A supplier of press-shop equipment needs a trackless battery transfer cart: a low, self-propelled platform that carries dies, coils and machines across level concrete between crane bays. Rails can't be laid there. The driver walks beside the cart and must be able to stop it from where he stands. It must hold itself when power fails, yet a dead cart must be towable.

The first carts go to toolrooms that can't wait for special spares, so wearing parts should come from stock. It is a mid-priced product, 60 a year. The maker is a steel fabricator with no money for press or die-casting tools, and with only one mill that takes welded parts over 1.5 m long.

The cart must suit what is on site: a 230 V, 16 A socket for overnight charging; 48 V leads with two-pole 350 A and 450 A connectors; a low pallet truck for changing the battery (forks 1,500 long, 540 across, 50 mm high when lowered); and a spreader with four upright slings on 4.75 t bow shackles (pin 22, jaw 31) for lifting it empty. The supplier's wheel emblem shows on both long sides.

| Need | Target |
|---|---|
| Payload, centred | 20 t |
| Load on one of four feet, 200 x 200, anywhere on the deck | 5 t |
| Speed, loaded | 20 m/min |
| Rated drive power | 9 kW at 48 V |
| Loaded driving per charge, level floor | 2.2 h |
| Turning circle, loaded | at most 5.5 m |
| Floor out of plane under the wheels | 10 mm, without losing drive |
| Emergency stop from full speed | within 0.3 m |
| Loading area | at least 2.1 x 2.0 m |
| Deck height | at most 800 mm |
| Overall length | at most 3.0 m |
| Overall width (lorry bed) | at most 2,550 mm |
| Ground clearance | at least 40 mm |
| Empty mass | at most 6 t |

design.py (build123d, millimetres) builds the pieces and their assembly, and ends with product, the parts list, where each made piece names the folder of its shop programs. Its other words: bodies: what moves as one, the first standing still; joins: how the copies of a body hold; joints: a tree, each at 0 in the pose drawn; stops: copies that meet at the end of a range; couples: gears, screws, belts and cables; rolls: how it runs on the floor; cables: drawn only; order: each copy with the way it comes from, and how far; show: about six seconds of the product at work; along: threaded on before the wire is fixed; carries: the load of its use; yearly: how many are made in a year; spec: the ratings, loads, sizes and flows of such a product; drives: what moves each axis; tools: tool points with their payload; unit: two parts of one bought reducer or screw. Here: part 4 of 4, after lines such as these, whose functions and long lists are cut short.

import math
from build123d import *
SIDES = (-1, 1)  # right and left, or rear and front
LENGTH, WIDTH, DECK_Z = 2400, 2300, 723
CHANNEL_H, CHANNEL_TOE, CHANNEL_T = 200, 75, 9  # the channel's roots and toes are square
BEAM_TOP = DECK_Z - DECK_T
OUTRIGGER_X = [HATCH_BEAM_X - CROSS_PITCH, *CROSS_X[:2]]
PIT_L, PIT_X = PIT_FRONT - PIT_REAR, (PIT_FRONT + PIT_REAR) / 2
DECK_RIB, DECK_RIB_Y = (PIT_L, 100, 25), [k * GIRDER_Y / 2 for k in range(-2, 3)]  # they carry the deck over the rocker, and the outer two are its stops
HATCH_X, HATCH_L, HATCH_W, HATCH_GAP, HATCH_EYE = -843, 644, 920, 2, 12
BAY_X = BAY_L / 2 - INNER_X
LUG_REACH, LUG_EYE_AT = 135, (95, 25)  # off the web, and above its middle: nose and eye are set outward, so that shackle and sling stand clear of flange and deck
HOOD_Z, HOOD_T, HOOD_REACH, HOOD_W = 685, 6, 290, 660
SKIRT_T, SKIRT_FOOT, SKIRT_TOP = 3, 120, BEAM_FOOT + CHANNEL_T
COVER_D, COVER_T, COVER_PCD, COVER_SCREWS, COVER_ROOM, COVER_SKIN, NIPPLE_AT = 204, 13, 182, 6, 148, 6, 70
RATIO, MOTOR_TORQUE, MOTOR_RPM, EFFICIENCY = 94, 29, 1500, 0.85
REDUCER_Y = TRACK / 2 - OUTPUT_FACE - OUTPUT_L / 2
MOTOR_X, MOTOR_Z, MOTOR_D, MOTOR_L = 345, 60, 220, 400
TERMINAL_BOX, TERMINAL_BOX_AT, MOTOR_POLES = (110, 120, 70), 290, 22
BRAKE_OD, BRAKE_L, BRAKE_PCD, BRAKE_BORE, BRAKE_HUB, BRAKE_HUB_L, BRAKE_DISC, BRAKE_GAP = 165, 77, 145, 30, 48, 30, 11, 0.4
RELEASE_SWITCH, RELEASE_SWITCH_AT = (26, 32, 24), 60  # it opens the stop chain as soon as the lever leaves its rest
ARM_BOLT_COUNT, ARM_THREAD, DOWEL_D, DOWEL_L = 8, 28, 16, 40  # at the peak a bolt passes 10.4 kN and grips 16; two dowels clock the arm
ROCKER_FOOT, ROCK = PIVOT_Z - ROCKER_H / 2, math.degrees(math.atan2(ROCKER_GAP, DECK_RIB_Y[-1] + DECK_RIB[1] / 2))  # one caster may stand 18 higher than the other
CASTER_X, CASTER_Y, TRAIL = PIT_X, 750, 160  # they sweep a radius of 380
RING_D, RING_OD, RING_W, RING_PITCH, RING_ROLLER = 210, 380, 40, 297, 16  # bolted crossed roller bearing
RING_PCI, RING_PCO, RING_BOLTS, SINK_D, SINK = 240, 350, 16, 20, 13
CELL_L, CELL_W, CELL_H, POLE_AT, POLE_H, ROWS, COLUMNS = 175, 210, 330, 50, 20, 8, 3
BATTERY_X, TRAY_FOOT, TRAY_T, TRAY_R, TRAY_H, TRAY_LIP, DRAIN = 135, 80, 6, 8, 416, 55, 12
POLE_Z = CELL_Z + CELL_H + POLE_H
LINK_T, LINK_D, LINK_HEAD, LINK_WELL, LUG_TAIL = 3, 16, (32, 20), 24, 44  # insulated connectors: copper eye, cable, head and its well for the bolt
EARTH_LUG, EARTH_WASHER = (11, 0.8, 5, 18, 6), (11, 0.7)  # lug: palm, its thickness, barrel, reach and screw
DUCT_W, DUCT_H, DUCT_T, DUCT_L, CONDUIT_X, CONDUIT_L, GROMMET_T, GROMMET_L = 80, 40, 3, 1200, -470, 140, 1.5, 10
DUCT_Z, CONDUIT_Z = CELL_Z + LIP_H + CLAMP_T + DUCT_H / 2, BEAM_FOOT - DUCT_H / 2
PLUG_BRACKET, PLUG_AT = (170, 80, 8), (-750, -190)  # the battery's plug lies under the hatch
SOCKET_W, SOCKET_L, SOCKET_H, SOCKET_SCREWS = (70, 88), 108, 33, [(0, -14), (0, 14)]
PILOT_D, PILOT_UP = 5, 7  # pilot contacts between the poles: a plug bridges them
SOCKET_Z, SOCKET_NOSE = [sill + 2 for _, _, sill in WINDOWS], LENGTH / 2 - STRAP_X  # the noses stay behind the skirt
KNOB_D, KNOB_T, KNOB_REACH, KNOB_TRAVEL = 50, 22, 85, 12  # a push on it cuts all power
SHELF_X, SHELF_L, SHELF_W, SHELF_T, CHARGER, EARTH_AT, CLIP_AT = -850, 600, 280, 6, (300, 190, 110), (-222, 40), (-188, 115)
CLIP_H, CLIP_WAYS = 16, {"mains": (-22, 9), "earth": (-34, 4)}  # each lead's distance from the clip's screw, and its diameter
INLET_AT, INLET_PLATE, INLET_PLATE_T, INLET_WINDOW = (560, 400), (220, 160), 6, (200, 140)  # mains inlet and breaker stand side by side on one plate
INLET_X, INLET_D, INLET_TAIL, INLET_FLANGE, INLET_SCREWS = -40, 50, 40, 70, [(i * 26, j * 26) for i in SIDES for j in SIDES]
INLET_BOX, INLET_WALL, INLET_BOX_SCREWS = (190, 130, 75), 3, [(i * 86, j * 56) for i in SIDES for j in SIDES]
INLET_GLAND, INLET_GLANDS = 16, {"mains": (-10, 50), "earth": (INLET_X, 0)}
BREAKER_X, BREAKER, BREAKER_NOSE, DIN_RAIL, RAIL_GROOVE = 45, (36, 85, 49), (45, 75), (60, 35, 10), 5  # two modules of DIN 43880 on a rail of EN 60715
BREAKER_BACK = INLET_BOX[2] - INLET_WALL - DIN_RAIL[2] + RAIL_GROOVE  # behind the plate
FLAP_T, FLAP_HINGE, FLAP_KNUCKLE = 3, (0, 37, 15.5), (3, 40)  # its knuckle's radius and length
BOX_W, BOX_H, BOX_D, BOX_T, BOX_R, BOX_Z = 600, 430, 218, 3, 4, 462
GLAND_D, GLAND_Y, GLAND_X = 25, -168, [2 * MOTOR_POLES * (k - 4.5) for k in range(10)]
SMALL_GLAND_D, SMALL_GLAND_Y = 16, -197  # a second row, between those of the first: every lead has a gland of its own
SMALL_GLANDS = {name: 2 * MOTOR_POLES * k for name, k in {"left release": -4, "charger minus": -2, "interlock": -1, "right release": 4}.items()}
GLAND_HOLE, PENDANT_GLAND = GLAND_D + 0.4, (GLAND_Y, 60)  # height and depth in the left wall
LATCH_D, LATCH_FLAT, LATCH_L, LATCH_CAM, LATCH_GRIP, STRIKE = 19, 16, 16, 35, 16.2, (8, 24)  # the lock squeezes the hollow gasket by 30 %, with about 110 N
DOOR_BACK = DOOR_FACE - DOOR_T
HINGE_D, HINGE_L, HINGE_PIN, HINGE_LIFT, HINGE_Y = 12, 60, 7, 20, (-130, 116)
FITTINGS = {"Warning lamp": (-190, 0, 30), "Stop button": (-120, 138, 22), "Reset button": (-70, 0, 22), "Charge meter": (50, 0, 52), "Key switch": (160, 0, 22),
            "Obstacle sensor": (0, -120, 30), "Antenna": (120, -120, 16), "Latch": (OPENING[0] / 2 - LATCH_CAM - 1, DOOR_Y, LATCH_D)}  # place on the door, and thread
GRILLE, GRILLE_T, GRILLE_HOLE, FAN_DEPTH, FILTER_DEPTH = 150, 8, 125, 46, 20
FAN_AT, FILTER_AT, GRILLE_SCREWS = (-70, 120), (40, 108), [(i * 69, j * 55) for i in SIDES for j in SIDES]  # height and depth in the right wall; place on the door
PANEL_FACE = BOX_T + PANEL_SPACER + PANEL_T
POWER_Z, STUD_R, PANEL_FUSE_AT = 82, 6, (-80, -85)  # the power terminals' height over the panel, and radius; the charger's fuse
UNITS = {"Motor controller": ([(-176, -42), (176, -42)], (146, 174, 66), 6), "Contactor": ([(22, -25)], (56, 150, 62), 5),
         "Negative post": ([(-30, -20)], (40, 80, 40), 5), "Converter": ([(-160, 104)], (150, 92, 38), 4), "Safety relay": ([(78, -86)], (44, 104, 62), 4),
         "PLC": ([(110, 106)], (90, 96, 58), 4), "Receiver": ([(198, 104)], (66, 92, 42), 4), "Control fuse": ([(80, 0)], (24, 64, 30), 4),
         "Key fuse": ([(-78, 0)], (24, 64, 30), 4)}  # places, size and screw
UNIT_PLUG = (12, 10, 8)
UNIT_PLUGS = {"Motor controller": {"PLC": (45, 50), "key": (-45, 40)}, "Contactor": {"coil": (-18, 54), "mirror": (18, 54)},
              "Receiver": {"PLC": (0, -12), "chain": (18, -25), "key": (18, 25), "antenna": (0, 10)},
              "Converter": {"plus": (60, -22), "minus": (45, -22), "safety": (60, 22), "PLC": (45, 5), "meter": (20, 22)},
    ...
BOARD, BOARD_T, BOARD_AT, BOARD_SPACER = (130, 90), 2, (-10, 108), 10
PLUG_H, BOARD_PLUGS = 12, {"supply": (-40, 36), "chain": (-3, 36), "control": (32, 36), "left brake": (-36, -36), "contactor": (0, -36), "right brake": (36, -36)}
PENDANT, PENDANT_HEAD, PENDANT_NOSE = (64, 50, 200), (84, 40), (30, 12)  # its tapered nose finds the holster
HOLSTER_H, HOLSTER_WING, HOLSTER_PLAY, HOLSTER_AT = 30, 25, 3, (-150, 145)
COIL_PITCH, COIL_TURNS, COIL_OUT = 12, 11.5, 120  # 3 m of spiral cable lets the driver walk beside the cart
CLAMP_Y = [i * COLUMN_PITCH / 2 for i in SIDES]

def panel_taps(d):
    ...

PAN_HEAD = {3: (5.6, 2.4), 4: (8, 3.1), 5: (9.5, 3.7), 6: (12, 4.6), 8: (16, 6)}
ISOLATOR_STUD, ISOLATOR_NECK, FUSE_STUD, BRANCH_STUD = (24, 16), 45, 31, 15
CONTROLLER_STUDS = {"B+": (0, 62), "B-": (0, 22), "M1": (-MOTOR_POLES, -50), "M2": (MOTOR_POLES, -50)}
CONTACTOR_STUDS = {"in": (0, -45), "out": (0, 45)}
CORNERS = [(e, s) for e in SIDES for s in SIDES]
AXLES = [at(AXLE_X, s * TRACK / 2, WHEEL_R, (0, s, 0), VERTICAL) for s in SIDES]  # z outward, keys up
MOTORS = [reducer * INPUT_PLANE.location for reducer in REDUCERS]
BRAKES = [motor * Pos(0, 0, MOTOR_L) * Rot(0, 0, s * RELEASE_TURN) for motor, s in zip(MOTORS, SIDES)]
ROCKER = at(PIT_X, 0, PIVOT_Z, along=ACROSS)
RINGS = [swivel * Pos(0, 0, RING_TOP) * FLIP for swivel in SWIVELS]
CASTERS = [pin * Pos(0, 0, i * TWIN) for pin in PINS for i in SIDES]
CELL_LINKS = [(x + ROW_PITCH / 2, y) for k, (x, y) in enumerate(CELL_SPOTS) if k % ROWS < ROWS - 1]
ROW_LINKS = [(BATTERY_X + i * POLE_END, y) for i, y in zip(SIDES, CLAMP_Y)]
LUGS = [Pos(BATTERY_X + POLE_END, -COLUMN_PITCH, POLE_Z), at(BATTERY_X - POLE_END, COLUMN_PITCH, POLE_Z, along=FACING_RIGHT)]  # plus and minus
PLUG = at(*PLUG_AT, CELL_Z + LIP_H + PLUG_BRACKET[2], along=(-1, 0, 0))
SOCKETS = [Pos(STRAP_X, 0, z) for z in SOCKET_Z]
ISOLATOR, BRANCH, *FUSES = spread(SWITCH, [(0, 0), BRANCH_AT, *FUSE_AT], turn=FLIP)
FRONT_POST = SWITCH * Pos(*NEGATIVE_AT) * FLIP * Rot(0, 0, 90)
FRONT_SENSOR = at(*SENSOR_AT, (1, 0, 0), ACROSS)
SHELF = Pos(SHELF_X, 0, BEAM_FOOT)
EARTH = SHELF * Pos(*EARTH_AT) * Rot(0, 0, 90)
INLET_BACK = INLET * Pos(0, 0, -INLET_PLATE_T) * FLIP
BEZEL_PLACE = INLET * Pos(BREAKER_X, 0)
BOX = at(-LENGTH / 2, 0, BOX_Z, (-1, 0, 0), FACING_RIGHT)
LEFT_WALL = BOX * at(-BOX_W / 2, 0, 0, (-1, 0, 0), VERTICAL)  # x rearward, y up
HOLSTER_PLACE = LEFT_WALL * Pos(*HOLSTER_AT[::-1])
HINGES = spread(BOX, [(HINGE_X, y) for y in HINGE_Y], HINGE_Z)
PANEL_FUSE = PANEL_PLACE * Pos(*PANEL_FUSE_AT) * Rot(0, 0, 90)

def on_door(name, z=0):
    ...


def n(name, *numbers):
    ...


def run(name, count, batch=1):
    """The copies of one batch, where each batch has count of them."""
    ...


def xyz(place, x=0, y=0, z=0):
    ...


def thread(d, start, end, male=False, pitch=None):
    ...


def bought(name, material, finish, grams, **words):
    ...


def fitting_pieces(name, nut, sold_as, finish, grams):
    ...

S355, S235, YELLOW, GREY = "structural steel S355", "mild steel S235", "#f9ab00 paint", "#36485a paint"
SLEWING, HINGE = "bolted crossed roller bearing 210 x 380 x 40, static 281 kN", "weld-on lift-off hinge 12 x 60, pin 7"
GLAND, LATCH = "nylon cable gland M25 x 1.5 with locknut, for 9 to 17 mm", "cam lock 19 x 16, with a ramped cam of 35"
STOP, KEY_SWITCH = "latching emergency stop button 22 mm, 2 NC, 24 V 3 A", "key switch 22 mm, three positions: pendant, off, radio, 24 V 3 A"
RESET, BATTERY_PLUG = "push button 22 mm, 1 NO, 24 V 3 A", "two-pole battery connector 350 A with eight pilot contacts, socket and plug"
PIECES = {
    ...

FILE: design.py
    "Motor controller": bought("reversing DC motor controller 48 V 275 A peak, precharged through its 48 V key input, with a ready output", "aluminium", "black anodised", 2700),
    "Contactor": bought("main contactor 48 V 300 A, coil 24 V 12 W, with mirror contact", "pa6", "black plastic", 900),
    "Negative post": bought("insulated terminal post 300 A, M10", "pa6", "black plastic", 120),
    "Converter": bought("DC-DC converter 48 V to 24 V 200 W, fused", "aluminium", "aluminium", 650),
    "PLC": bought("compact PLC 24 V 5 W, 24 inputs, 10 outputs, 2 analogue outputs", "PC", "light grey plastic", 380),
    "Receiver": bought("radio remote receiver 24 V 3 W, 6 channels and two stop relays, with its hand transmitter of spring-return buttons", "PC", "orange plastic", 300),
    "Pendant": bought("pendant control station, 6 spring-return buttons and two-channel emergency stop, 24 V, with spiral cable", "ABS", "orange plastic", 520),
    "Hinge pin half": bought(HINGE, S235, GREY, 32),
    "Hinge cap half": bought(HINGE, S235, GREY, 19),
    "Latch": bought(LATCH, "zinc die-cast", "chrome", 17.6, threads=[thread(LATCH_D, (0, 0, 0), (0, 0, -LATCH_L), True, 1)]),
    "Latch nut": bought(LATCH, "zinc steel", "zinc steel", 3.2, threads=[thread(LATCH_D, (0, 0, 0), (0, 0, 3), pitch=1)]),
    "Latch cam": bought(LATCH, "zinc die-cast, with a zinc steel cam", "zinc steel", 22.5),
    **fitting_pieces("Stop button", "Stop nut", STOP, "yellow plastic", 42),
    "Stop head": bought(STOP, "pa6", "red plastic", 14),
    **fitting_pieces("Reset button", "Reset nut", RESET, "black plastic", 30),
    "Reset head": bought(RESET, "pa6", "blue plastic", 3),
    **fitting_pieces("Antenna", "Antenna nut", "puck antenna 433 MHz, stud M16", "black plastic", 60),
    **fitting_pieces("Key switch", "Key switch nut", KEY_SWITCH, "black plastic", 32),
    "Switch key": bought(KEY_SWITCH, "zinc alloy", "chrome", 24),
    **fitting_pieces("Charge meter", "Meter nut", "state-of-charge meter 48 V, 52 mm", "black plastic", 90),
    **fitting_pieces("Warning lamp", "Lamp nut", "flashing warning lamp with buzzer 24 V 3 W", "red plastic", 110),
    **fitting_pieces("Obstacle sensor", "Sensor nut", "ultrasonic sensor M30, 24 V, range 3 m", "black plastic", 110),
}

HANDS = {1: "right", 2: "left"}
TWINS = {f"{hand} {place} caster": (k, i) for k, hand in HANDS.items() for place, i in zip(("outer", "inner")[::SIDES[2 - k]], (2 * k - 1, 2 * k))}  # fork and wheel
DOOR_NUTS = [f"{name} nut-1" for name in ("Stop", "Reset", "Key switch", "Meter", "Lamp", "Sensor", "Antenna")]
BODIES = {"frame": [], "door": ["Door-1", *run("Hinge cap half", 2), *[f"{name}-1" for name in FITTINGS], "Latch nut-1", *DOOR_NUTS, "Outlet filter-1", *run("Grille screw", 4, 2)],
          "latch": ["Latch cam-1"], "stop": ["Stop head-1"], "reset": ["Reset head-1"], "key": ["Switch key-1"], "isolator": ["Isolator knob-1"], "flap": ["Breaker flap-1"],
          "rocker": ["Rocker-1", *run("Rocker end", 2), "Rocker boss-1", *run("Rocker bush", 2), *run("Caster seat", 2), *run("Slewing outer ring", 2), *run("Seat screw", 2 * RING_BOLTS)],
          **{name: [f"Caster core-{i}", f"Caster tread-{i}", *run("Hub bearing outer ring", 2, i), *run("Hub seal", 2, i)] for name, (_, i) in TWINS.items()}}
for k, hand in HANDS.items():
    BODIES[f"{hand} wheel"] = [*[f"{name}-{k}" for name in ("Axle", "Drive core", "Tread", "Wheel key", "Output key", "Reducer output")],
                               *run("Axle sleeve", 2, k), *run("End plate", 2, k), *run("End screw", 2, k), *run("Draw screw", 2, k), *run("Axle bearing inner ring", 2, k)]
    BODIES[f"{hand} rotor"] = [f"{name}-{k}" for name in ("Motor rotor", "Reducer input", "Brake rotor", "Input key", "Brake key")]
    BODIES[f"{hand} fork"] = [*[f"{name}-{k}" for name in ("Fork plate", "Fork rib", "Slewing inner ring", "Caster pin", "Pin sleeve", "Wheel spacer", "Locknut", "Keeper")],
                              *run("Fork leg", 2, k), *run("Fork screw", RING_BOLTS, k), *run("Keeper bolt", 2, k), *run("Cone spacer", 2, k), *run("Hub bearing inner ring", 4, k)]


def joined(how, these, those):
    return [[a, b, how] for a in these for b in those]


END_BEAMS, CROSS_BEAMS, BEARERS = ["Rear beam-1", "Front beam-1"], ["Hatch beam-1", "Cross beam-1", "Rear bearer-1"], ["Rear bearer-1", "Front bearer-1"]
JOINS = [  # MAG fillets; where a box section butts on another, its flanges get flare-bevel groove welds over a root gap of 1.4, ground flush on top
    *joined("weld", END_BEAMS + BEARERS, run("Side beam", 2)), *joined("weld", ["Rear beam-1", *CROSS_BEAMS], run("Girder", 2)), ["Front beam-1", "Front bearer-1", "weld"],
    *[join for k in (1, 2) for join in joined("weld", n("Centre tie", k), CROSS_BEAMS[k - 1:k + 1])],
    *joined("weld", run("Side girder", 2) + run("Deck rib", len(DECK_RIB_Y)), BEARERS), *[[saddle, bearer, "weld"] for saddle, bearer in zip(run("Saddle", 2), BEARERS)],
    *joined("weld", ["Deck-1"], END_BEAMS + BEARERS + run("Side beam", 2) + run("Girder", 2) + run("Hatch ledge", 2) + run("Deck rib", len(DECK_RIB_Y))),
    *joined("weld", ["Rocker boss-1", *run("Rocker end", 2), *run("Caster seat", 2)], ["Rocker-1"]), *joined("press", run("Rocker bush", 2), ["Rocker boss-1"]),
    *joined("weld", run("Hatch ledge", 2) + ["Charger shelf-1"], ["Rear beam-1", "Hatch beam-1"]),
    *joined("weld", ["Hood-1", *run("Hood gusset", 2), *run("Box post", 2), *n("Skirt post", 5, 6), "Inlet plate-1"], ["Rear beam-1"]), *joined("weld", run("Hood gusset", 2), ["Hood-1"]),
    *joined("weld", n("Skirt post", 7, 8), ["Front beam-1"]), *joined("weld", run("Hatch rib", 4), ["Hatch-1"]),
    *joined("weld", run("Socket strap", 2), [*run("Socket shelf", 2), "Switch plate-1", "Sensor plate-1"]),
    *joined("weld", run("Tray hanger", 2), CROSS_BEAMS), *joined("weld", run("Tray bracket", 2), ["Front bearer-1"]), *joined("weld", run("Motor conduit", 2), ["Hatch beam-1"]),
    *[[grommet, duct, "press"] for grommet, duct in zip(run("Duct grommet", 8), 2 * run("Cable duct", 2) + 2 * run("Motor conduit", 2))],
    *joined("weld", run("Tray end", 2) + run("Tray pad", 2) + run("Tray rib", 2) + run("Tray skid", 2) + run("Tray post", 2), ["Battery tray-1"]),
    *joined("weld", run("Tray rib", 2), run("Tray skid", 2)), ["Plug bracket-1", "Tray end-1", "weld"],
    *joined("glue", run("Side liner", COLUMNS + 1), run("Tray end", 2)), *joined("glue", run("End liner", ROWS + 1), ["Battery tray-1"]),
    *[join for k in (1, 2) for join in ([f"Cable duct-{k}", f"Cell clamp-{k}", "weld"], [f"Clamp pad-{k}", f"Cell clamp-{k}", "glue"])],
    *[join for _, i in TWINS.values() for join in ([f"Caster tread-{i}", f"Caster core-{i}", "overmould"],
                                                   *joined("press", run("Hub bearing outer ring", 2, i) + run("Hub seal", 2, i), n("Caster core", i)))],
    *joined("weld", [*run("Box end", 2), "Door frame-1", "Holster-1"], ["Box shell-1"]), *joined("weld", run("Box end", 2) + run("Hinge pin half", 2), ["Door frame-1"]),
    *joined("weld", run("Hinge cap half", 2), ["Door-1"]), ["Door gasket-1", "Door frame-1", "glue"], ["Pendant-1", "Holster-1", "rests"],
]
for k in HANDS:
    JOINS += [
        *joined("weld", run("Outrigger", len(OUTRIGGER_X), k), [f"Girder-{k}", f"Side beam-{k}"]), [f"Side girder-{k}", f"Side beam-{k}", "weld"],
        *joined("weld", run("Lifting lug", 2, k) + run("Skirt post", 2, k) + n("Corner post", k, k + 2) + n("Wheel cheek", 2 * k), n("Side beam", k)),
        *joined("weld", n("Wheel cheek", 2 * k - 1), [f"Girder-{k}", f"Torque boss-{k}"]), *joined("weld", run("Wheel stay", 2, k), run("Wheel cheek", 2, k)),
        *joined("weld", run("Fork leg", 2, k), [f"Fork plate-{k}", f"Fork rib-{k}"]), [f"Fork rib-{k}", f"Fork plate-{k}", "weld"],
        [f"Tread-{k}", f"Drive core-{k}", "overmould"],
        *joined("press", [f"Drive core-{k}", *run("Axle bearing inner ring", 2, k)], n("Axle", k)),
        *[[f"Axle seal-{i}", f"Bearing housing-{i}", "press"] for i in (2 * k - 1, 2 * k)], [f"Axle seal-{k + 4}", f"Seal cover-{k}", "press"],
        [f"Arm bush-{k}", f"Torque arm-{k}", "press"], *joined("press", run("Arm dowel", 2, k), n("Reducer case", k)),
    ]

AHEAD, ASTERN, ABOVE, BELOW, LEFT, RIGHT = [1, 0, 0], [-1, 0, 0], [0, 0, 1], [0, 0, -1], [0, 1, 0], [0, -1, 0]
JOINTS = [
    {"name": "latch", "type": "hinge", "on": "door", "moves": "latch", "at": xyz(on_door("Latch")), "axis": AHEAD, "range": [0, 90], "holds_by": ["Latch cam-1", "Latch-1"]},  # by its wafers
    {"name": "door", "type": "hinge", "on": "frame", "moves": "door", "at": xyz(HINGES[0]), "axis": BELOW, "range": [0, 116], "after": {"latch": 90}, "holds_by": "hand"},  # to the hood's gusset
    {"name": "stop", "type": "slide", "on": "door", "moves": "stop", "at": xyz(on_door("Stop button")), "axis": AHEAD, "range": [0, 5]},  # it latches, and a twist frees it
    {"name": "reset", "type": "slide", "on": "door", "moves": "reset", "at": xyz(on_door("Reset button")), "axis": AHEAD, "range": [0, 5]},  # its spring is inside
    {"name": "key", "type": "hinge", "on": "door", "moves": "key", "at": xyz(on_door("Key switch")), "axis": AHEAD, "range": [-60, 60]},
    {"name": "isolator", "type": "slide", "on": "frame", "moves": "isolator", "at": xyz(ISOLATOR, z=-ISOLATOR_NECK), "axis": ASTERN, "range": [0, KNOB_TRAVEL]},  # it snaps to either end
    {"name": "flap", "type": "hinge", "on": "frame", "moves": "flap", "at": xyz(BEZEL_PLACE, *FLAP_HINGE), "axis": LEFT, "range": [0, 110], "holds_by": "hand"},
    {"name": "rocker", "type": "hinge", "on": "frame", "moves": "rocker", "at": xyz(ROCKER), "axis": AHEAD, "range": [-ROCK, ROCK], "holds_by": "load"},  # it follows the floor
]
for k, hand in HANDS.items():
    JOINTS += [
        {"name": f"{hand} wheel", "type": "hinge", "on": "frame", "moves": f"{hand} wheel", "at": xyz(AXLES[k - 1]), "axis": LEFT},
        {"name": f"{hand} rotor", "type": "hinge", "on": "frame", "moves": f"{hand} rotor", "at": xyz(MOTORS[k - 1]), "axis": AHEAD},
        {"name": f"{hand} swivel", "type": "hinge", "on": "rocker", "moves": f"{hand} fork", "at": xyz(RINGS[k - 1], z=RING_W / 2), "axis": ABOVE},
        *[{"name": name, "type": "hinge", "on": f"{hand} fork", "moves": name, "at": xyz(CASTERS[i - 1]), "axis": LEFT} for name, (fork, i) in TWINS.items() if fork == k],
    ]


def put(copies, way=None, travel=60):
    copies = [copies] if isinstance(copies, str) else copies
    return {"put": copies, "from": way, "travel": travel} if way else {"put": copies}


def group(name, *steps):
    return {"group": name, "steps": list(steps)}


def each(copies, way, travel):
    return [put(copy, way, travel) for copy in copies]


OUTWARD, INWARD = {1: RIGHT, 2: LEFT}, {1: LEFT, 2: RIGHT}


def frame_steps():
    steps = [put("Rear beam-1"), put(run("Girder", 2), AHEAD, 100), put(CROSS_BEAMS[:2], ABOVE, 220), put(run("Centre tie", 2), ABOVE, 220), put("Rear bearer-1", AHEAD, 100),
             put(run("Side girder", 2), AHEAD, 100), put("Front bearer-1", AHEAD, 100), put("Front beam-1", AHEAD, 100),
             put(run("Saddle", 2), BELOW, 200), put(run("Deck rib", len(DECK_RIB_Y)), ABOVE)]
    for k in HANDS:
        steps += [put(run("Outrigger", len(OUTRIGGER_X), k), OUTWARD[k], 300), put(f"Side beam-{k}", OUTWARD[k], 100), put(run("Lifting lug", 2, k), OUTWARD[k], 100),
                  group(f"wheel box {k}", put(run("Wheel stay", 2, k)), put(f"Wheel cheek-{2 * k}", OUTWARD[k]), put(f"Wheel cheek-{2 * k - 1}", INWARD[k]),
                        put(f"Torque boss-{k}", INWARD[k])),  # machined on its own; a mandrel through both boxes lines them up on the frame
                  put(f"@wheel box {k}", BELOW)]
    return steps + [
        put(run("Corner post", 4) + run("Skirt post", 8) + run("Box post", 2) + ["Inlet plate-1"], BELOW, 450),
        put(run("Tray hanger", 2) + run("Tray bracket", 2) + run("Motor conduit", 2) + ["Charger shelf-1"], BELOW, 450), put(run("Hatch ledge", 2), ABOVE, 200),
        put("Hood-1", ASTERN, 100), put(run("Hood gusset", 2), ASTERN, 380), put("Deck-1", ABOVE)]


def drive_steps(k):
    outward, inward, inner, outer = OUTWARD[k], INWARD[k], 2 * k - 1, 2 * k
    steps = [group(f"drive wheel {k}", put(f"Drive core-{k}"), {"put": [f"Tread-{k}"], "in_place": "poured"}),
             group(f"wheel set {k}", put(f"Axle-{k}"), put(f"Wheel key-{k}", ABOVE), put(f"@drive wheel {k}", outward, 320), put(f"Axle sleeve-{outer}", outward, 120)),
             put(f"@wheel set {k}", BELOW, 350)]
    for i, way, travel in ((inner, inward, 460), (outer, outward, 120)):
        steps += [group(f"housing {i}", put(f"Bearing housing-{i}"), put(f"Axle seal-{i}", [-v for v in way], 30)), put(f"@housing {i}", way, travel),
                  put(run("Housing bolt", 4, i), way), put([f"Axle bearing outer ring-{i}", f"Axle bearing inner ring-{i}"], way, travel)]
    return steps + [
        put(f"End plate-{outer}", outward), put(run("End screw", 2, k), outward), put(f"Blind cover-{k}", outward), put(run("Cover screw", COVER_SCREWS, outer), outward),
        put(f"Grease nipple-{k}", outward), put(f"Axle sleeve-{inner}", inward, 380),
        group(f"cover {k}", put(f"Seal cover-{k}"), put(f"Axle seal-{k + 4}", inward, 30), put(f"Angle nipple-{k}", inward, 30)), put(f"@cover {k}", inward, 380),
        put(run("Cover screw", COVER_SCREWS, inner), inward, 460), put(f"Output key-{k}", ABOVE, 30),
        group(f"motor {k}", put([f"Motor stator-{k}", f"Motor rotor-{k}"]), put([f"Input key-{k}", f"Brake key-{k}"], ABOVE, 130),
              put([f"Brake body-{k}", f"Brake rotor-{k}"], AHEAD), put(run("Brake washer", 3, k), AHEAD), put(run("Brake screw", 3, k), AHEAD, 100)),
        group(f"arm {k}", put(f"Torque arm-{k}"), put(f"Arm bush-{k}", RIGHT, 100)),
        group(f"gear motor {k}", put([f"Reducer case-{k}", f"Reducer output-{k}", f"Reducer input-{k}"]), put(f"@motor {k}", AHEAD, 100), put(run("Motor bolt", 4, k), AHEAD, 40),
              put(run("Arm dowel", 2, k), outward), put(f"@arm {k}", outward), put(run("Arm bolt", ARM_BOLT_COUNT, k), outward)),
        {"put": [f"@gear motor {k}"], "path": [[0, inward[1] * 320, 0], [0, 0, -450]]},
        put(f"End plate-{inner}", inward), put(run("Draw screw", 2, k), inward, 150), {"put": [f"Bush bolt-{k}"], "path": [[0, inward[1] * 430, 0], [0, 0, -450]]}]


def rocker_steps():
    return [group("rocker", put("Rocker-1"), put("Rocker boss-1", AHEAD, 360), *[put(f"Rocker end-{k}", OUTWARD[k]) for k in HANDS], put(run("Caster seat", 2), BELOW),
                  put("Rocker bush-1", ASTERN, 90), put("Rocker bush-2", AHEAD, 90), put("Rocker pin-1", AHEAD, 450)),
            put("@rocker", BELOW, 600), put(run("Retainer", 2), BELOW, 500), put(run("Retainer bolt", 4), BELOW, 500)]


def caster_wheel(i):
    right, left = [(put([f"Hub bearing outer ring-{j}", f"Hub bearing inner ring-{j}"], way, 80), put(f"Hub seal-{j}", way)) for j, way in ((2 * i - 1, RIGHT), (2 * i, LEFT))]
    return group(f"caster wheel {i}", put(f"Caster core-{i}"), {"put": [f"Caster tread-{i}"], "in_place": "poured"}, *right, put(f"Cone spacer-{i}", LEFT, 100), *left)


def caster_steps(k):
    return [put([f"Slewing outer ring-{k}", f"Slewing inner ring-{k}"], BELOW, 450), put(run("Seat screw", RING_BOLTS, k), BELOW),
            group(f"fork {k}", put(f"Fork plate-{k}"), put(run("Fork leg", 2, k), BELOW), put(f"Fork rib-{k}", AHEAD)), put(f"@fork {k}", BELOW, 400),
            put(run("Fork screw", RING_BOLTS, k), BELOW), caster_wheel(2 * k - 1), caster_wheel(2 * k),
            group(f"twin {k}", put(f"@caster wheel {2 * k - 1}"), put(f"Wheel spacer-{k}", LEFT), put(f"@caster wheel {2 * k}", LEFT)), put(f"@twin {k}", BELOW, 400),
            put(f"Caster pin-{k}", RIGHT, 380), put(f"Pin sleeve-{k}", LEFT, 100), put(f"Locknut-{k}", LEFT, 30),
            put(f"Keeper-{k}", ABOVE, 20), put(run("Keeper bolt", 2, k), RIGHT, 45)]

def battery_steps():
    cells = ROWS * COLUMNS
    clamps = [group(f"clamp {k}", put(f"Cell clamp-{k}"), put(f"Cable duct-{k}", ABOVE), put(f"Clamp pad-{k}", BELOW), put(f"Duct grommet-{k}", ASTERN), put(f"Duct grommet-{k + 2}", AHEAD))
              for k in (1, 2)]
    front = group("switchgear", put("Switch plate-1"), put(run("Socket strap", 2), AHEAD, 100), put(run("Socket shelf", 2) + ["Sensor plate-1"], AHEAD, 100),
                  put(["Charge socket-1", "Supply socket-1"], AHEAD, 120), put(run("Socket bolt", 2), ABOVE, 100), {"put": run("Socket bolt", 2, 2), "path": [[0, 0, 42], [100, 0, 0]]},
                  put("Obstacle sensor-2", AHEAD, 80), {"put": ["Sensor nut-2"], "path": [[-48, 0, 0], [0, 0, 80]]},
                  put(["Isolator-1", "Isolator knob-1"], ASTERN, 100), put([*run("Main fuse", 2), "Charger fuse-1", "Negative post-2"], ASTERN, 100),
                  put(run("Switch screw", 6) + run("Post screw", 4), ASTERN, 100))
    return [*clamps, front,
            group("battery", put("Battery tray-1"), put(run("Tray skid", 2), BELOW), put(run("Tray rib", 2), BELOW), put(run("Tray end", 2), ABOVE, 430), put("Plug bracket-1", ABOVE),
                  put(run("Tray post", 2), AHEAD), *[put(f"Tray pad-{k}", OUTWARD[k]) for k in HANDS],
                  put(run("Side liner", COLUMNS + 1), ABOVE, 430), put(run("End liner", ROWS + 1), ABOVE, 430), put(run("Cell", cells), ABOVE, 430),
                  *each(["@clamp 1", "@clamp 2", run("Clamp bolt", 4), "Battery socket-1", run("Socket bolt", 2, 3)], ABOVE, 90), put("@switchgear", AHEAD, 120), put(run("Plate bolt", 4), AHEAD),
                  put(run("Cell link", len(CELL_LINKS)) + run("Row link", 2) + run("Cable lug", 2), ABOVE),
                  put(run("Pole washer", 2 * cells), ABOVE, 80), put(run("Pole bolt", 2 * cells), ABOVE, 80)),
            put("@battery", AHEAD, 2050), put(run("Tray bolt", 2), BELOW, 450), {"put": ["Battery plug-1"], "path": [[-40, 0, 0], [0, 0, 320]]}]


def box_steps():
    glands, small = len(GLAND_X), len(SMALL_GLANDS)
    fittings = ["Charge meter-1", "Warning lamp-1", "Obstacle sensor-1", "Antenna-1"]
    return [
        group("box", put("Box shell-1"), put(run("Box end", 2), ASTERN, 240), put("Door frame-1", ASTERN), put(["Holster-1"], LEFT), put(run("Hinge pin half", 2), ASTERN),
              put("Door gasket-1", ASTERN), put(run("Small gland", small), AHEAD), {"put": run("Small gland nut", small), "path": [[-30, 0, 0], [0, 0, 40], [-210, 0, 0]]},
              put(run("Gland", glands), AHEAD), put(f"Gland-{glands + 1}", LEFT), put(run("Gland nut", glands), ASTERN, 240),
              {"put": [f"Gland nut-{glands + 1}"], "path": [[0, -60, 0], [-200, 0, 0]]}, put(run("Panel standoff", 4), ASTERN, 240), put(run("Standoff screw", 4), AHEAD)),
        put("@box", ASTERN, 340), put(run("Box bolt", 4), ASTERN, 320),
        group("panel", put("Electrical panel-1"), put([*run("Motor controller", 2), "Contactor-1", "Negative post-1", "Converter-1", "PLC-1", "Receiver-1",
                                                       "Control fuse-1", "Key fuse-1", "Charger fuse-2", "Safety relay-1"], ASTERN, 100),
              put([copy for name, d in (("Controller screw", 6), ("Contactor screw", 5), ("Module screw", 4)) for copy in run(name, len(panel_taps(d)))], ASTERN, 100),
              put(run("Board standoff", 4), ASTERN, 100), put(run("Board back screw", 4), AHEAD), put("Relay board-1", ASTERN, 100), put(run("Board screw", 4), ASTERN, 100)),
        put("@panel", ASTERN, 300), put(run("Panel screw", 4), ASTERN, 300), put("Filter fan-1", RIGHT), put(run("Grille screw", 4), RIGHT),
        group("door", put("Door-1"), put(run("Hinge cap half", 2), LEFT), put(fittings, ASTERN), put(["Stop button-1", "Stop head-1"], ASTERN),
              put(["Key switch-1", "Switch key-1"], ASTERN), put(["Reset button-1", "Reset head-1"], ASTERN), put(DOOR_NUTS, AHEAD),
              put("Latch-1", ASTERN), put("Latch nut-1", AHEAD), put("Latch cam-1", AHEAD)),
        {"put": ["@door"], "path": [[0, 0, HINGE_LIFT + 1], [-140, 0, 0]]}, put("Outlet filter-1", ASTERN), put(run("Grille screw", 4, 2), ASTERN)]


ORDER = [
    *frame_steps(), *[{"put": run("Duct grommet", 2, k + 3), "path": [[e * 2 * GROMMET_L, 0, 0], [0, 0, -450]]} for k, e in enumerate(SIDES)],
    *drive_steps(1), *drive_steps(2), *rocker_steps(), *caster_steps(1), *caster_steps(2), *battery_steps(),
    *each([["Charger-1", "Cable clip-1"], run("Charger screw", 5), "Earth washer-1", "Earth lug-1", "Earth screw-1"], ABOVE, 230),
    put("Mains inlet-1", ASTERN), put(run("Inlet screw", 4), ASTERN), {"put": ["Inlet box-1", "Breaker-1"], "path": [[60, 0, 0], [0, 0, -400]]},
    put(run("Inlet box screw", 4), ASTERN), put(["Breaker bezel-1", "Breaker flap-1"], ASTERN), put(run("Bezel screw", 4), ASTERN), *box_steps(),
    put("Side skirt-1", RIGHT), put("Side skirt-2", LEFT), put("Front skirt-1", AHEAD), put("Rear skirt-1", ASTERN, 320),
    *[put(run("Skirt screw", 8, k + 1), way) for k, way in enumerate((RIGHT, LEFT, ASTERN, AHEAD))],
    {"put": ["Pendant-1"], "path": [[0, 0, 165], [0, 200, 0]]},
    group("hatch", put("Hatch-1"), put(run("Hatch rib", 4), BELOW)), put("@hatch", ABOVE, 100), put(run("Hatch screw", 4) + ["Hatch plug-1"], ABOVE),
]

# Supply rails
#   48 V: 24 cells of 400 Ah > 300 A fuse > isolator's first pole > battery plug > main contactor > two controllers of 275 A peak > motors of 110 A, on 70 and 35 mm2.
#         A motor gets its 275 A at low speed only, for a controller draws 190 A at most: fuse and contactor carry that 380 A for minutes.
#         The supply socket (70 mm2, 300 A fuse) and the charge socket (25 mm2, 70 A fuse) come in by the isolator's second pole: a push on its knob parts
#         battery, sockets and drives from one another, and the brakes close. The charger (50 A, 16 mm2) has its 70 A fuse in the box.
#   48 V key: 5 A fuse ahead of the contactor > the safety relay's third output > both controllers' key inputs, 1 A each while they precharge.
#   24 V: 10 A fuse ahead of the contactor > converter of 200 W > relay board 4.8 A, PLC 0.2 A, safety relay 0.13 A, receiver 0.13 A, lamp 0.13 A, fan 0.2 A, sensors 0.1 A.
#   230 V: inlet of 16 A > 30 mA breaker, which is tested and reset under its flap > charger; an earth wire has its own screw on the frame, and a clamp holds both leads.
# Outputs and inputs
#   Each motor: terminals M1 and M2 of its controller. The PLC gives each controller speed and direction, and reads its ready output in the same lead.
#   Each brake (2.1 A) and the contactor's coil (0.5 A): one MOSFET each on the relay board, switched by the PLC. It closes the contactor only when both controllers
#         have precharged and are ready, and lets the brakes close when either reports a fault.
#   Stop chain, two channels to the safety relay: door button, pendant's button, key switch, the receiver's relays and both brakes' release switches,
#         so that the cart can't be reset or driven while a hand release is latched. The key chooses the one station in command:
#         at pendant it bridges the receiver's relays. The safety relay has one output for the board's supply, one for the board's relay, one for the controllers' key inputs.
#         When a channel opens, all three drop, whatever the PLC does; only the reset button, in series with the contactor's mirror contact, brings them back.
#   PLC inputs, 20: pendant 6, receiver 6, key, safety relay, controllers 2, an obstacle sensor for each way, the charger's interlock and the front sockets' pilot contacts.
#         With a lead in the mains inlet or in either socket, contactor and brake coils stay off. The front sensor and the sockets' pilots pass the battery plug's pilot contacts.
#   Warning lamp and fan: PLC outputs. Charge meter: 48 V from the converter's input. The receiver's antenna is on the door.
#   The cart is driven from the pendant or by radio, only while a travel button is held, and has no encoders. Only the door's leads cross a joint.

BEND = 3.6  # cable diameters


def mark(body, point, way):
    return [body, [round(v, 1) for v in point], [round(v, 3) for v in way]]


def laid(body, points, d):
    """The ends of a run and of each of its bends, with their directions."""
    points = [Vector(*p) for p in points]
    ways = [(b - a).normalized() for a, b in zip(points, points[1:])]
    marks = [(points[0], ways[0])]
    for corner, before, after in zip(points[1:], ways, ways[1:]):
        reach = BEND * d * math.tan(math.radians(before.get_angle(after)) / 2)
        marks += [(corner - before * reach, before), (corner + after * reach, after)]
    return [mark(body, point, way) for point, way in marks + [(points[-1], ways[-1])]]


def cable(d, colour, frame=(), door=(), start=()):
    return {"d": d, "finish": f"{colour} rubber", "through": [*start, *[m for body, points in (("frame", frame), ("door", door)) if points for m in laid(body, points, d)]]}


def moved(point, x=0, y=0, z=0):
    return point[0] + x, point[1] + y, point[2] + z


def in_box(*points):
    return [xyz(BOX, *point) for point in points]


def unit_plug(name, plug, copy=0):
    places, (_, _, depth), _ = UNITS[name]
    return moved((*places[copy], PANEL_FACE + depth + UNIT_PLUG[2]), *UNIT_PLUGS[name][plug])


def board_plug(name, x=0):
    return moved((BOARD_AT[0] + x, BOARD_AT[1], PANEL_FACE + BOARD_SPACER + BOARD_T + PLUG_H), *BOARD_PLUGS[name])


def stud(name, spot, side, copy=0):
    """A power terminal in the box, on the side from which its lead comes."""
    return moved(moved((*UNITS[name][0][copy], POWER_LEVEL), *spot), *[STUD_R * v for v in side])


def down_to(end, level):
    return in_box((*end[:2], level), end)


def over(start, end, level):
    """Out from one plug, across the panel at a level of its own, and in to the other."""
    return down_to(start, level)[::-1] + down_to(end, level)


def through_gland(x, level, y=GLAND_Y):
    """From under the hatch into the box."""
    return in_box((x, y, -160), (x, y, level))


def through_small_gland(name, level):
    return through_gland(SMALL_GLANDS[name], level, SMALL_GLAND_Y)


def from_duct(offset, gland, level):
    """From the right duct's rear mouth over the rear row link to the battery socket; and from the plug into the box."""
    y, out = CLAMP_Y[0] + offset, PLUG_AT[1] + offset * 1.5
    tail, nose = [xyz(PLUG, SOCKET_NOSE + i * SOCKET_L, PLUG_AT[1] - out, SOCKET_H / 2) for i in SIDES]
    return ([(DUCT_REAR + 20, y, DUCT_RUN), (ROW_LINKS[0][0], y, OVER_LINK), (tail[0] + 35, out, tail[2]), tail], [nose, moved(nose, -55), *through_gland(gland, level)])


def at_x(x, *points):
    return [(x, *point[1:]) for point in points]


POWER_LEVEL, PAIR = PANEL_FACE + POWER_Z, 12  # two leads lie this far to each side of a duct's middle
DUCT_FRONT, DUCT_REAR, CONDUIT_REAR = BATTERY_X + DUCT_L / 2, BATTERY_X - DUCT_L / 2 - 40, -700
DUCT_RUN, OVER_LINK, BAY = DUCT_Z + 5, POLE_Z + 30, 960  # heights of the leads in the ducts and over the row links; where they turn behind the switchgear
PLUS_LUG, MINUS_LUG = [xyz(lug, LUG_TAIL, 0, LINK_D / 2 + 1) for lug in LUGS]
(FUSE_IN, FUSE_OUT), (SUPPLY_OUT, SUPPLY_IN) = [[xyz(fuse, i * FUSE_STUD, 0, 62) for i in SIDES] for fuse in FUSES]
(BRANCH_OUT, BRANCH_IN), (CHARGER_OUT, CHARGER_IN) = [[xyz(fuse, i * BRANCH_STUD, 0, 44) for i in ends] for fuse, ends in ((BRANCH, SIDES), (PANEL_FUSE, SIDES[::-1]))]
ISOLATOR_IN, SOCKETS_IN, ISOLATOR_OUT = [xyz(ISOLATOR, i * ISOLATOR_STUD[0], j * ISOLATOR_STUD[1], 80) for i, j in CORNERS[:3]]
POST_TIP = xyz(FRONT_POST, z=POWER_Z + STUD_R)
CHARGE_POLES, SUPPLY_POLES = [[xyz(place, SOCKET_NOSE - SOCKET_L, i * width / 4, SOCKET_H / 2) for i in SIDES] for place, width in zip(SOCKETS, SOCKET_W)]
CHARGE_PILOTS, SUPPLY_PILOTS = [[xyz(place, SOCKET_NOSE - SOCKET_L, 0, SOCKET_H / 2 + j * PILOT_UP) for j in SIDES] for place in SOCKETS]
PLUS_RUN, MINUS_RUN, SENSOR_RUN = from_duct(-PAIR, GLAND_X[5], POWER_LEVEL), from_duct(PAIR, GLAND_X[4], POWER_LEVEL), from_duct(0, GLAND_X[6], 170)
SENSOR_TAIL, CHARGER_TAIL = xyz(FRONT_SENSOR, z=-50), xyz(SHELF, -CHARGER[0] / 2, 20, CLIP_H / 2)
INLET_POLES, SHEATH_END, POLE_SPREAD = INLET_TAIL - INLET_PLATE_T, INLET_BOX[2] - 10, BREAKER[0] / 4  # depths in the inlet's box; from a breaker's middle to its terminals
EARTH_END = xyz(EARTH, EARTH_LUG[3], 0, EARTH_WASHER[1] + EARTH_LUG[2] / 2)


def from_charger(x):
    """Out of the charger's side, and down past the shelf's edge."""
    start = xyz(SHELF, x, CHARGER[1] / 2, 50)
    return [start, moved(start, y=105), moved(start, 0, 105, -140)]


def into_duct(x, level, up=0):
    """Over the minus lead at this height, and down between the two power leads in the duct."""
    return [(x, 0, level), (BAY - 30, CLAMP_Y[0], level), (ROW_LINKS[1][0], CLAMP_Y[0], DUCT_RUN + up), *[moved(point, z=up) for point in SENSOR_RUN[0]]]


def drive_cables(k, hand):
    """The leads of motor, brake and release switch pass the conduit; their controller is the box's copy on the same side."""
    s, controller = SIDES[k - 1], 2 - k
    gland, brake = xyz(MOTORS[k - 1], MOTOR_D / 2 + 30, 0, TERMINAL_BOX_AT - TERMINAL_BOX[1] / 2 - 20), xyz(MOTORS[k - 1], BRAKE_OD / 2, 0, MOTOR_L + BRAKE_L - 15)
    switch, cables = [xyz(BRAKES[k - 1], 2 - BRAKE_OD / 2 - RELEASE_SWITCH[0] - out, 0, RELEASE_SWITCH_AT) for out in (0, 30)], []
    for spot in (CONTROLLER_STUDS["M1"], CONTROLLER_STUDS["M2"]):
        start, end = moved(gland, y=-spot[0]), stud("Motor controller", spot, (0, -1), controller)
        cables.append(cable(12, "orange", [start, moved(start, -28), (CONDUIT_X + 100, start[1], CONDUIT_Z - 4), (CONDUIT_REAR, start[1], CONDUIT_Z - 4),
                                           *through_gland(end[0], POWER_LEVEL), *in_box(end)]))
    return cables + [
        cable(12, "red", in_box(stud("Contactor", CONTACTOR_STUDS["out"], (-s, 0)), stud("Motor controller", CONTROLLER_STUDS["B+"], (s, 0), controller))),
        cable(12, "black", in_box(stud("Negative post", (0, 0), (-s, 0)), stud("Motor controller", CONTROLLER_STUDS["B-"], (s, 0), controller))),
        cable(9, "grey", [brake, *[(x, s * (REDUCER_Y - 29), CONDUIT_Z + 9) for x in (brake[0], CONDUIT_REAR + 30)], *through_gland(-s * GLAND_X[7], 128),
                          *down_to(board_plug(f"{hand} brake"), 128)]),
        cable(5, "yellow", [*switch, *[(x, s * (REDUCER_Y + 29), CONDUIT_Z + 9) for x in (switch[0][0], CONDUIT_REAR - 30)],
                            *in_box((-s * BOX_W / 2, 0, -180), (-s * BOX_W / 2, SMALL_GLAND_Y, -160)), *through_small_gland(f"{hand} release", 176), *down_to(unit_plug("Safety relay", f"{hand} release"), 176)]),
        cable(5, "grey", over(unit_plug("PLC", hand), unit_plug("Motor controller", "PLC", controller), 137)),
        cable(4, "yellow", over(unit_plug("Safety relay", hand), unit_plug("Motor controller", "key", controller), 120))]


def breaker_cores(i, colour):
    """Live or neutral: from the inlet to the top of the breaker, and from its foot into the mains lead's sheath."""
    (x, y), pole, depth, end, turn = INLET_GLANDS["mains"], BREAKER_X + i * POLE_SPREAD, BREAKER_BACK - 28 - 3 * i, BREAKER[1] / 2, BREAKER[1] / 2 + 15
    feed = [(INLET_X + i * POLE_SPREAD, -10, z) for z in (INLET_POLES, 58 - 4 * i)] + [(0, -turn, depth), (pole, -turn, depth), (pole, -end, depth)]
    load = [(pole, end, depth), (pole, turn, depth), (x + 26, turn, depth), (x - 2.2 * i, y, depth), (x - 2.2 * i, y, SHEATH_END)]
    return [cable(4, colour, [xyz(INLET_BACK, *point) for point in points]) for points in (feed, load)]


def mains_lead(colour, name, depth, rest):
    """Out of a gland of the inlet's box, up to the shelf and through the clamp."""
    start, (offset, d) = xyz(INLET_BACK, *INLET_GLANDS[name], depth), CLIP_WAYS[name]
    x, _, z = clip = xyz(SHELF, CLIP_AT[0] + offset, CLIP_AT[1] - 15, CLIP_H / 2)
    return cable(d, colour, [start, (x, *start[1:]), (x, start[1], z), clip, *rest(x, z)])


def door_lead(k, name, source):
    """Hangs down beside the hinge, and runs along the door to its fitting."""
    (x, y, d), hinge_x, level, run_y = FITTINGS[name], -226 - 6 * k, 143 + 6 * k, -40 - 6 * k
    return cable(5, "grey", down_to(source, level)[::-1] + in_box((hinge_x, 165, level), (hinge_x, 125, level)),
                 in_box((hinge_x, -10, DOOR_RUN), (hinge_x, run_y, DOOR_RUN), (x, run_y, DOOR_RUN), (x, y + math.copysign(d / 2, run_y - y), DOOR_RUN)))


def on_coil(turns):
    """The pendant's spiral cable winds down from above the holster to the gland."""
    r, a = (HOLSTER_AT[1] - PENDANT_GLAND[1]) / 2, 2 * math.pi * turns
    return Vector(xyz(LEFT_WALL, HOLSTER_AT[1] - r + r * math.cos(a), PENDANT_GLAND[0] + COIL_PITCH * (COIL_TURNS - turns), COIL_OUT + r * math.sin(a)))


PENDANT_TOP, PENDANT_LEVEL = xyz(HOLSTER_PLACE, 0, HOLSTER_H / 2 + PENDANT_HEAD[1], PENDANT[1] / 2), 164
COIL = [*laid("frame", [PENDANT_TOP, (*PENDANT_TOP[:2], on_coil(0).Z), on_coil(0)], 9),
        *[mark("frame", on_coil(k / 4), (on_coil(k / 4 + 0.01) - on_coil(k / 4 - 0.01)).normalized()) for k in range(1, round(4 * COIL_TURNS))]]
PENDANT_RUN = [on_coil(COIL_TURNS), *in_box(*[(-262, y, z) for y, z in (PENDANT_GLAND, (PENDANT_GLAND[0], PENDANT_LEVEL), (40, PENDANT_LEVEL))])]
DOOR_RUN = DOOR_BACK - 18
DOOR_LEADS = {"Warning lamp": unit_plug("PLC", "lamp"), "Stop button": unit_plug("Safety relay", "door"), "Reset button": unit_plug("Safety relay", "reset"),
              "Charge meter": unit_plug("Converter", "meter"), "Key switch": unit_plug("Receiver", "key"), "Antenna": unit_plug("Receiver", "antenna"),
              "Obstacle sensor": unit_plug("PLC", "sensor")}
STOP_SIDE, KEY_TOP = [(x + u * d / 2, y + v * d / 2, DOOR_RUN) for (x, y, d), u, v in ((FITTINGS["Stop button"], 1, 0), (FITTINGS["Key switch"], 0, 1))]
CONTACTOR_IN, NEGATIVE_TOP = stud("Contactor", CONTACTOR_STUDS["in"], (0, 0, 1)), stud("Negative post", (0, 0), (0, 0, 1))
FAN_LEAD = (BOX_W / 2 - FAN_DEPTH, FAN_AT[0] + 50, FAN_AT[1] + 55)
CABLES = [
    # battery, fuse, isolator and plug
    cable(16, "red", [PLUS_LUG, (FUSE_IN[0] + 8, FUSE_IN[1], PLUS_LUG[2]), moved(FUSE_IN, 8, 0, 5)]),
    cable(16, "red", [moved(FUSE_OUT, 4, 5), moved(ISOLATOR_IN, 6, -5)]),
    cable(16, "red", [ISOLATOR_OUT, *at_x(BAY, ISOLATOR_OUT, PLUS_RUN[0][0]), *PLUS_RUN[0]]),
    cable(16, "red", PLUS_RUN[1] + in_box(stud("Contactor", CONTACTOR_STUDS["in"], (0, -1)))),
    cable(16, "black", [MINUS_LUG, (MINUS_LUG[0], CLAMP_Y[1], MINUS_LUG[2]), (DUCT_FRONT + 15, CLAMP_Y[1], DUCT_RUN), *[(x, CLAMP_Y[1], OVER_LINK) for x in (ROW_LINKS[1][0] - 15, BAY)],
                        *at_x(BAY, POST_TIP), POST_TIP]),
    cable(16, "black", [moved(POST_TIP, 12, 0, STUD_R), *at_x(POST_TIP[0] + 12, (0, POST_TIP[1], DUCT_RUN), MINUS_RUN[0][0]), *MINUS_RUN[0]]),
    cable(16, "black", MINUS_RUN[1] + in_box(stud("Negative post", (0, 0), (0, -1)))),
    # front sockets and sensor
    cable(16, "red", [SUPPLY_POLES[0], *at_x(SUPPLY_IN[0] - 28, SUPPLY_POLES[0]), moved(SUPPLY_IN, 4, 5)]),
    cable(16, "red", [SUPPLY_OUT, *at_x(BAY, SUPPLY_OUT, SOCKETS_IN), SOCKETS_IN]),
    cable(16, "black", [SUPPLY_POLES[1], *at_x(POST_TIP[0] + 12, SUPPLY_POLES[1]), moved(POST_TIP, 12, -STUD_R)]),
    cable(11, "red", [CHARGE_POLES[0], *at_x(BAY + 50, CHARGE_POLES[0], BRANCH_IN), BRANCH_IN]),
    cable(11, "red", [BRANCH_OUT, *at_x(BAY + 50, BRANCH_OUT, (0, BRANCH_OUT[1], SOCKETS_IN[2])), moved(SOCKETS_IN, 6, -5)]),
    cable(11, "black", [CHARGE_POLES[1], *at_x(POST_TIP[0] + 28, CHARGE_POLES[1]), moved(POST_TIP, 28, -STUD_R)]),
    cable(5, "grey", [SENSOR_TAIL, *at_x(BAY + 120, SENSOR_TAIL), *into_duct(BAY + 120, DUCT_RUN + 16)]),
    cable(5, "grey", [SUPPLY_PILOTS[1], *at_x(BAY + 40, SUPPLY_PILOTS[1], CHARGE_PILOTS[0]), CHARGE_PILOTS[0]]),  # the two sockets' pilot contacts lie in parallel
    cable(5, "grey", [CHARGE_PILOTS[1], *at_x(BAY + 40, CHARGE_PILOTS[1]), *into_duct(BAY + 40, DUCT_RUN + 25, PILOT_UP)]),
    cable(9, "grey", SENSOR_RUN[1] + down_to(unit_plug("PLC", "front"), 170)),
    *[lead for k, hand in HANDS.items() for lead in drive_cables(k, hand)],
    # charger
    cable(9, "red", from_charger(70) + through_gland(GLAND_X[3], 146) + [(*xyz(BOX, z=146)[:1], *CHARGER_IN[1:]), CHARGER_IN]),
    cable(9, "red", [CHARGER_OUT, (*xyz(BOX, z=156)[:1], *CHARGER_OUT[1:]), *down_to(CONTACTOR_IN, 156)]),
    cable(9, "black", from_charger(40) + through_small_gland("charger minus", 167) + down_to(NEGATIVE_TOP, 167)),
    cable(5, "grey", from_charger(120) + through_small_gland("interlock", 146) + down_to(unit_plug("PLC", "charger"), 146)),
    *breaker_cores(-1, "brown"), *breaker_cores(1, "blue"),
    mains_lead("black", "mains", SHEATH_END, lambda x, z: [(x, CHARGER_TAIL[1], z), CHARGER_TAIL]), mains_lead("green", "earth", INLET_POLES, lambda x, z: [EARTH_END]),
    # controls
    cable(4, "red", over(CONTACTOR_IN, unit_plug("Control fuse", "in"), 135)),
    cable(4, "red", over(unit_plug("Control fuse", "out"), unit_plug("Converter", "plus"), 155)),
    cable(4, "red", over(CONTACTOR_IN, unit_plug("Key fuse", "in"), 143)),
    cable(4, "red", over(unit_plug("Key fuse", "out"), unit_plug("Safety relay", "48 V"), 183)),
    cable(4, "black", over(NEGATIVE_TOP, unit_plug("Converter", "minus"), 137)),
    cable(5, "grey", over(unit_plug("Converter", "PLC"), unit_plug("PLC", "supply"), 119)),
    cable(5, "grey", over(board_plug("control"), unit_plug("PLC", "board"), 111)),
    cable(5, "grey", over(board_plug("contactor"), unit_plug("Contactor", "coil"), 119)),
    cable(7, "grey", over(unit_plug("PLC", "receiver"), unit_plug("Receiver", "PLC"), 119)),
    cable(4, "grey", in_box(FAN_LEAD) + down_to(unit_plug("PLC", "fan"), FAN_LEAD[2])),
    cable(9, "black", PENDANT_RUN + down_to(unit_plug("PLC", "pendant"), PENDANT_LEVEL), start=COIL),
    # stop chain
    *[cable(5, "yellow", over(unit_plug("Safety relay", plug), end, level)) for plug, end, level in (
        ("supply", unit_plug("Converter", "safety"), 125), ("board", board_plug("supply"), 131), ("coil", board_plug("chain"), 141), ("mirror", unit_plug("Contactor", "mirror"), 122),
        ("PLC", unit_plug("PLC", "safety"), 125), ("receiver", unit_plug("Receiver", "chain"), 131))],
    cable(5, "yellow", PENDANT_RUN + down_to(unit_plug("Safety relay", "pendant"), PENDANT_LEVEL), start=COIL),  # the stop button's four cores, which leave the same sheath in the box
    *[door_lead(k, name, source) for k, (name, source) in enumerate(DOOR_LEADS.items())],
    cable(5, "yellow", door=in_box(STOP_SIDE, (KEY_TOP[0], *STOP_SIDE[1:]), KEY_TOP)),
]

MOTOR_AMPS, LIMIT_AMPS = 110, 275  # at the controllers' limit the reducers see 5800 N m of their 6000, and under the brakes 3760
WHEEL_TORQUE, PEAK_TORQUE = [round(MOTOR_TORQUE * RATIO * EFFICIENCY * amps / MOTOR_AMPS, -2) for amps in (MOTOR_AMPS, LIMIT_AMPS)]
PAYLOAD, WHEEL_LOAD = 20000, 77700  # kg, and N on any one drive wheel or caster

product = {
    "name": "20 t trackless battery transfer cart",
    "yearly": 60,
    "pieces": PIECES,
    "bodies": BODIES,
    "joins": JOINS,
    "joints": JOINTS,
    "stops": [{"joint": "rocker", "at": s * ROCK, "between": ["Rocker-1", f"Deck rib-{k}"]} for s, k in zip(SIDES, (1, len(DECK_RIB_Y)))],
    "couples": [{"follows": f"{hand} rotor", "drive": f"{hand} wheel", "ratio": RATIO, "between": [f"Reducer input-{k}", f"Reducer output-{k}"], "unit": True} for k, hand in HANDS.items()],
    "drives": [{"joint": f"{hand} wheel", "by": [f"Motor stator-{k}", f"Motor rotor-{k}"], "rated": WHEEL_TORQUE, "peak": PEAK_TORQUE, "speed": round(6 * MOTOR_RPM / RATIO), "brake": True}
               for k, hand in HANDS.items()],
    "rolls": {"along": AHEAD, "wheels": [*[[f"{hand} wheel", f"Tread-{k}"] for k, hand in HANDS.items()], *[[name, f"Caster tread-{i}"] for name, (_, i) in TWINS.items()]]},
    "tools": [{"on": "Deck-1", "at": [0, 0, DECK_Z], "payload_kg": PAYLOAD}],
    "carries": [{"on": ["Deck-1"], "newtons": PAYLOAD * 9.81}],
    "cables": CABLES,
    "order": ORDER,
    "show": [{"move": {"key": 60}, "seconds": 0.3}, {"move": {"roll": 900}, "seconds": 2.7},
             {"move": {"roll": 900 - 2 * TRAIL, "right swivel": 180, "left swivel": -180}, "seconds": 1.5}, {"move": {"roll": 0}, "seconds": 1.8}],
    "spec": {"size": [LENGTH + HOOD_REACH + SKIRT_T + PAN_HEAD[8][1], WIDTH + 2 * (LUG_REACH + CHANNEL_T - CHANNEL_TOE), DECK_Z],
             "volts": 48, "watts": 9000, "run_hours": 2.2,  # both motors' rating; loaded, on a level floor, they draw about 3400 W
             "loads": [{"on": "Drive core-1", "newtons": WHEEL_LOAD, "way": ABOVE}, *[{"on": core, "newtons": WHEEL_LOAD / 2, "way": ABOVE} for core in run("Caster core", 2)],
                       *[{"on": copy, "newtons": PAYLOAD * 9.81 / 4, "way": BELOW, "at": spot} for copy, spot in (  # one foot of the load: on the hatch, on its seam, over the rocker
                           ("Hatch-1", [HATCH_X, 0, DECK_Z]), ("Hatch ledge-2", [BAY_X, HATCH_W / 2, BEAM_TOP]), ("Deck rib-4", [PIT_X, DECK_RIB_Y[3], BEAM_TOP]))]],
             "grams": 4700000},
}
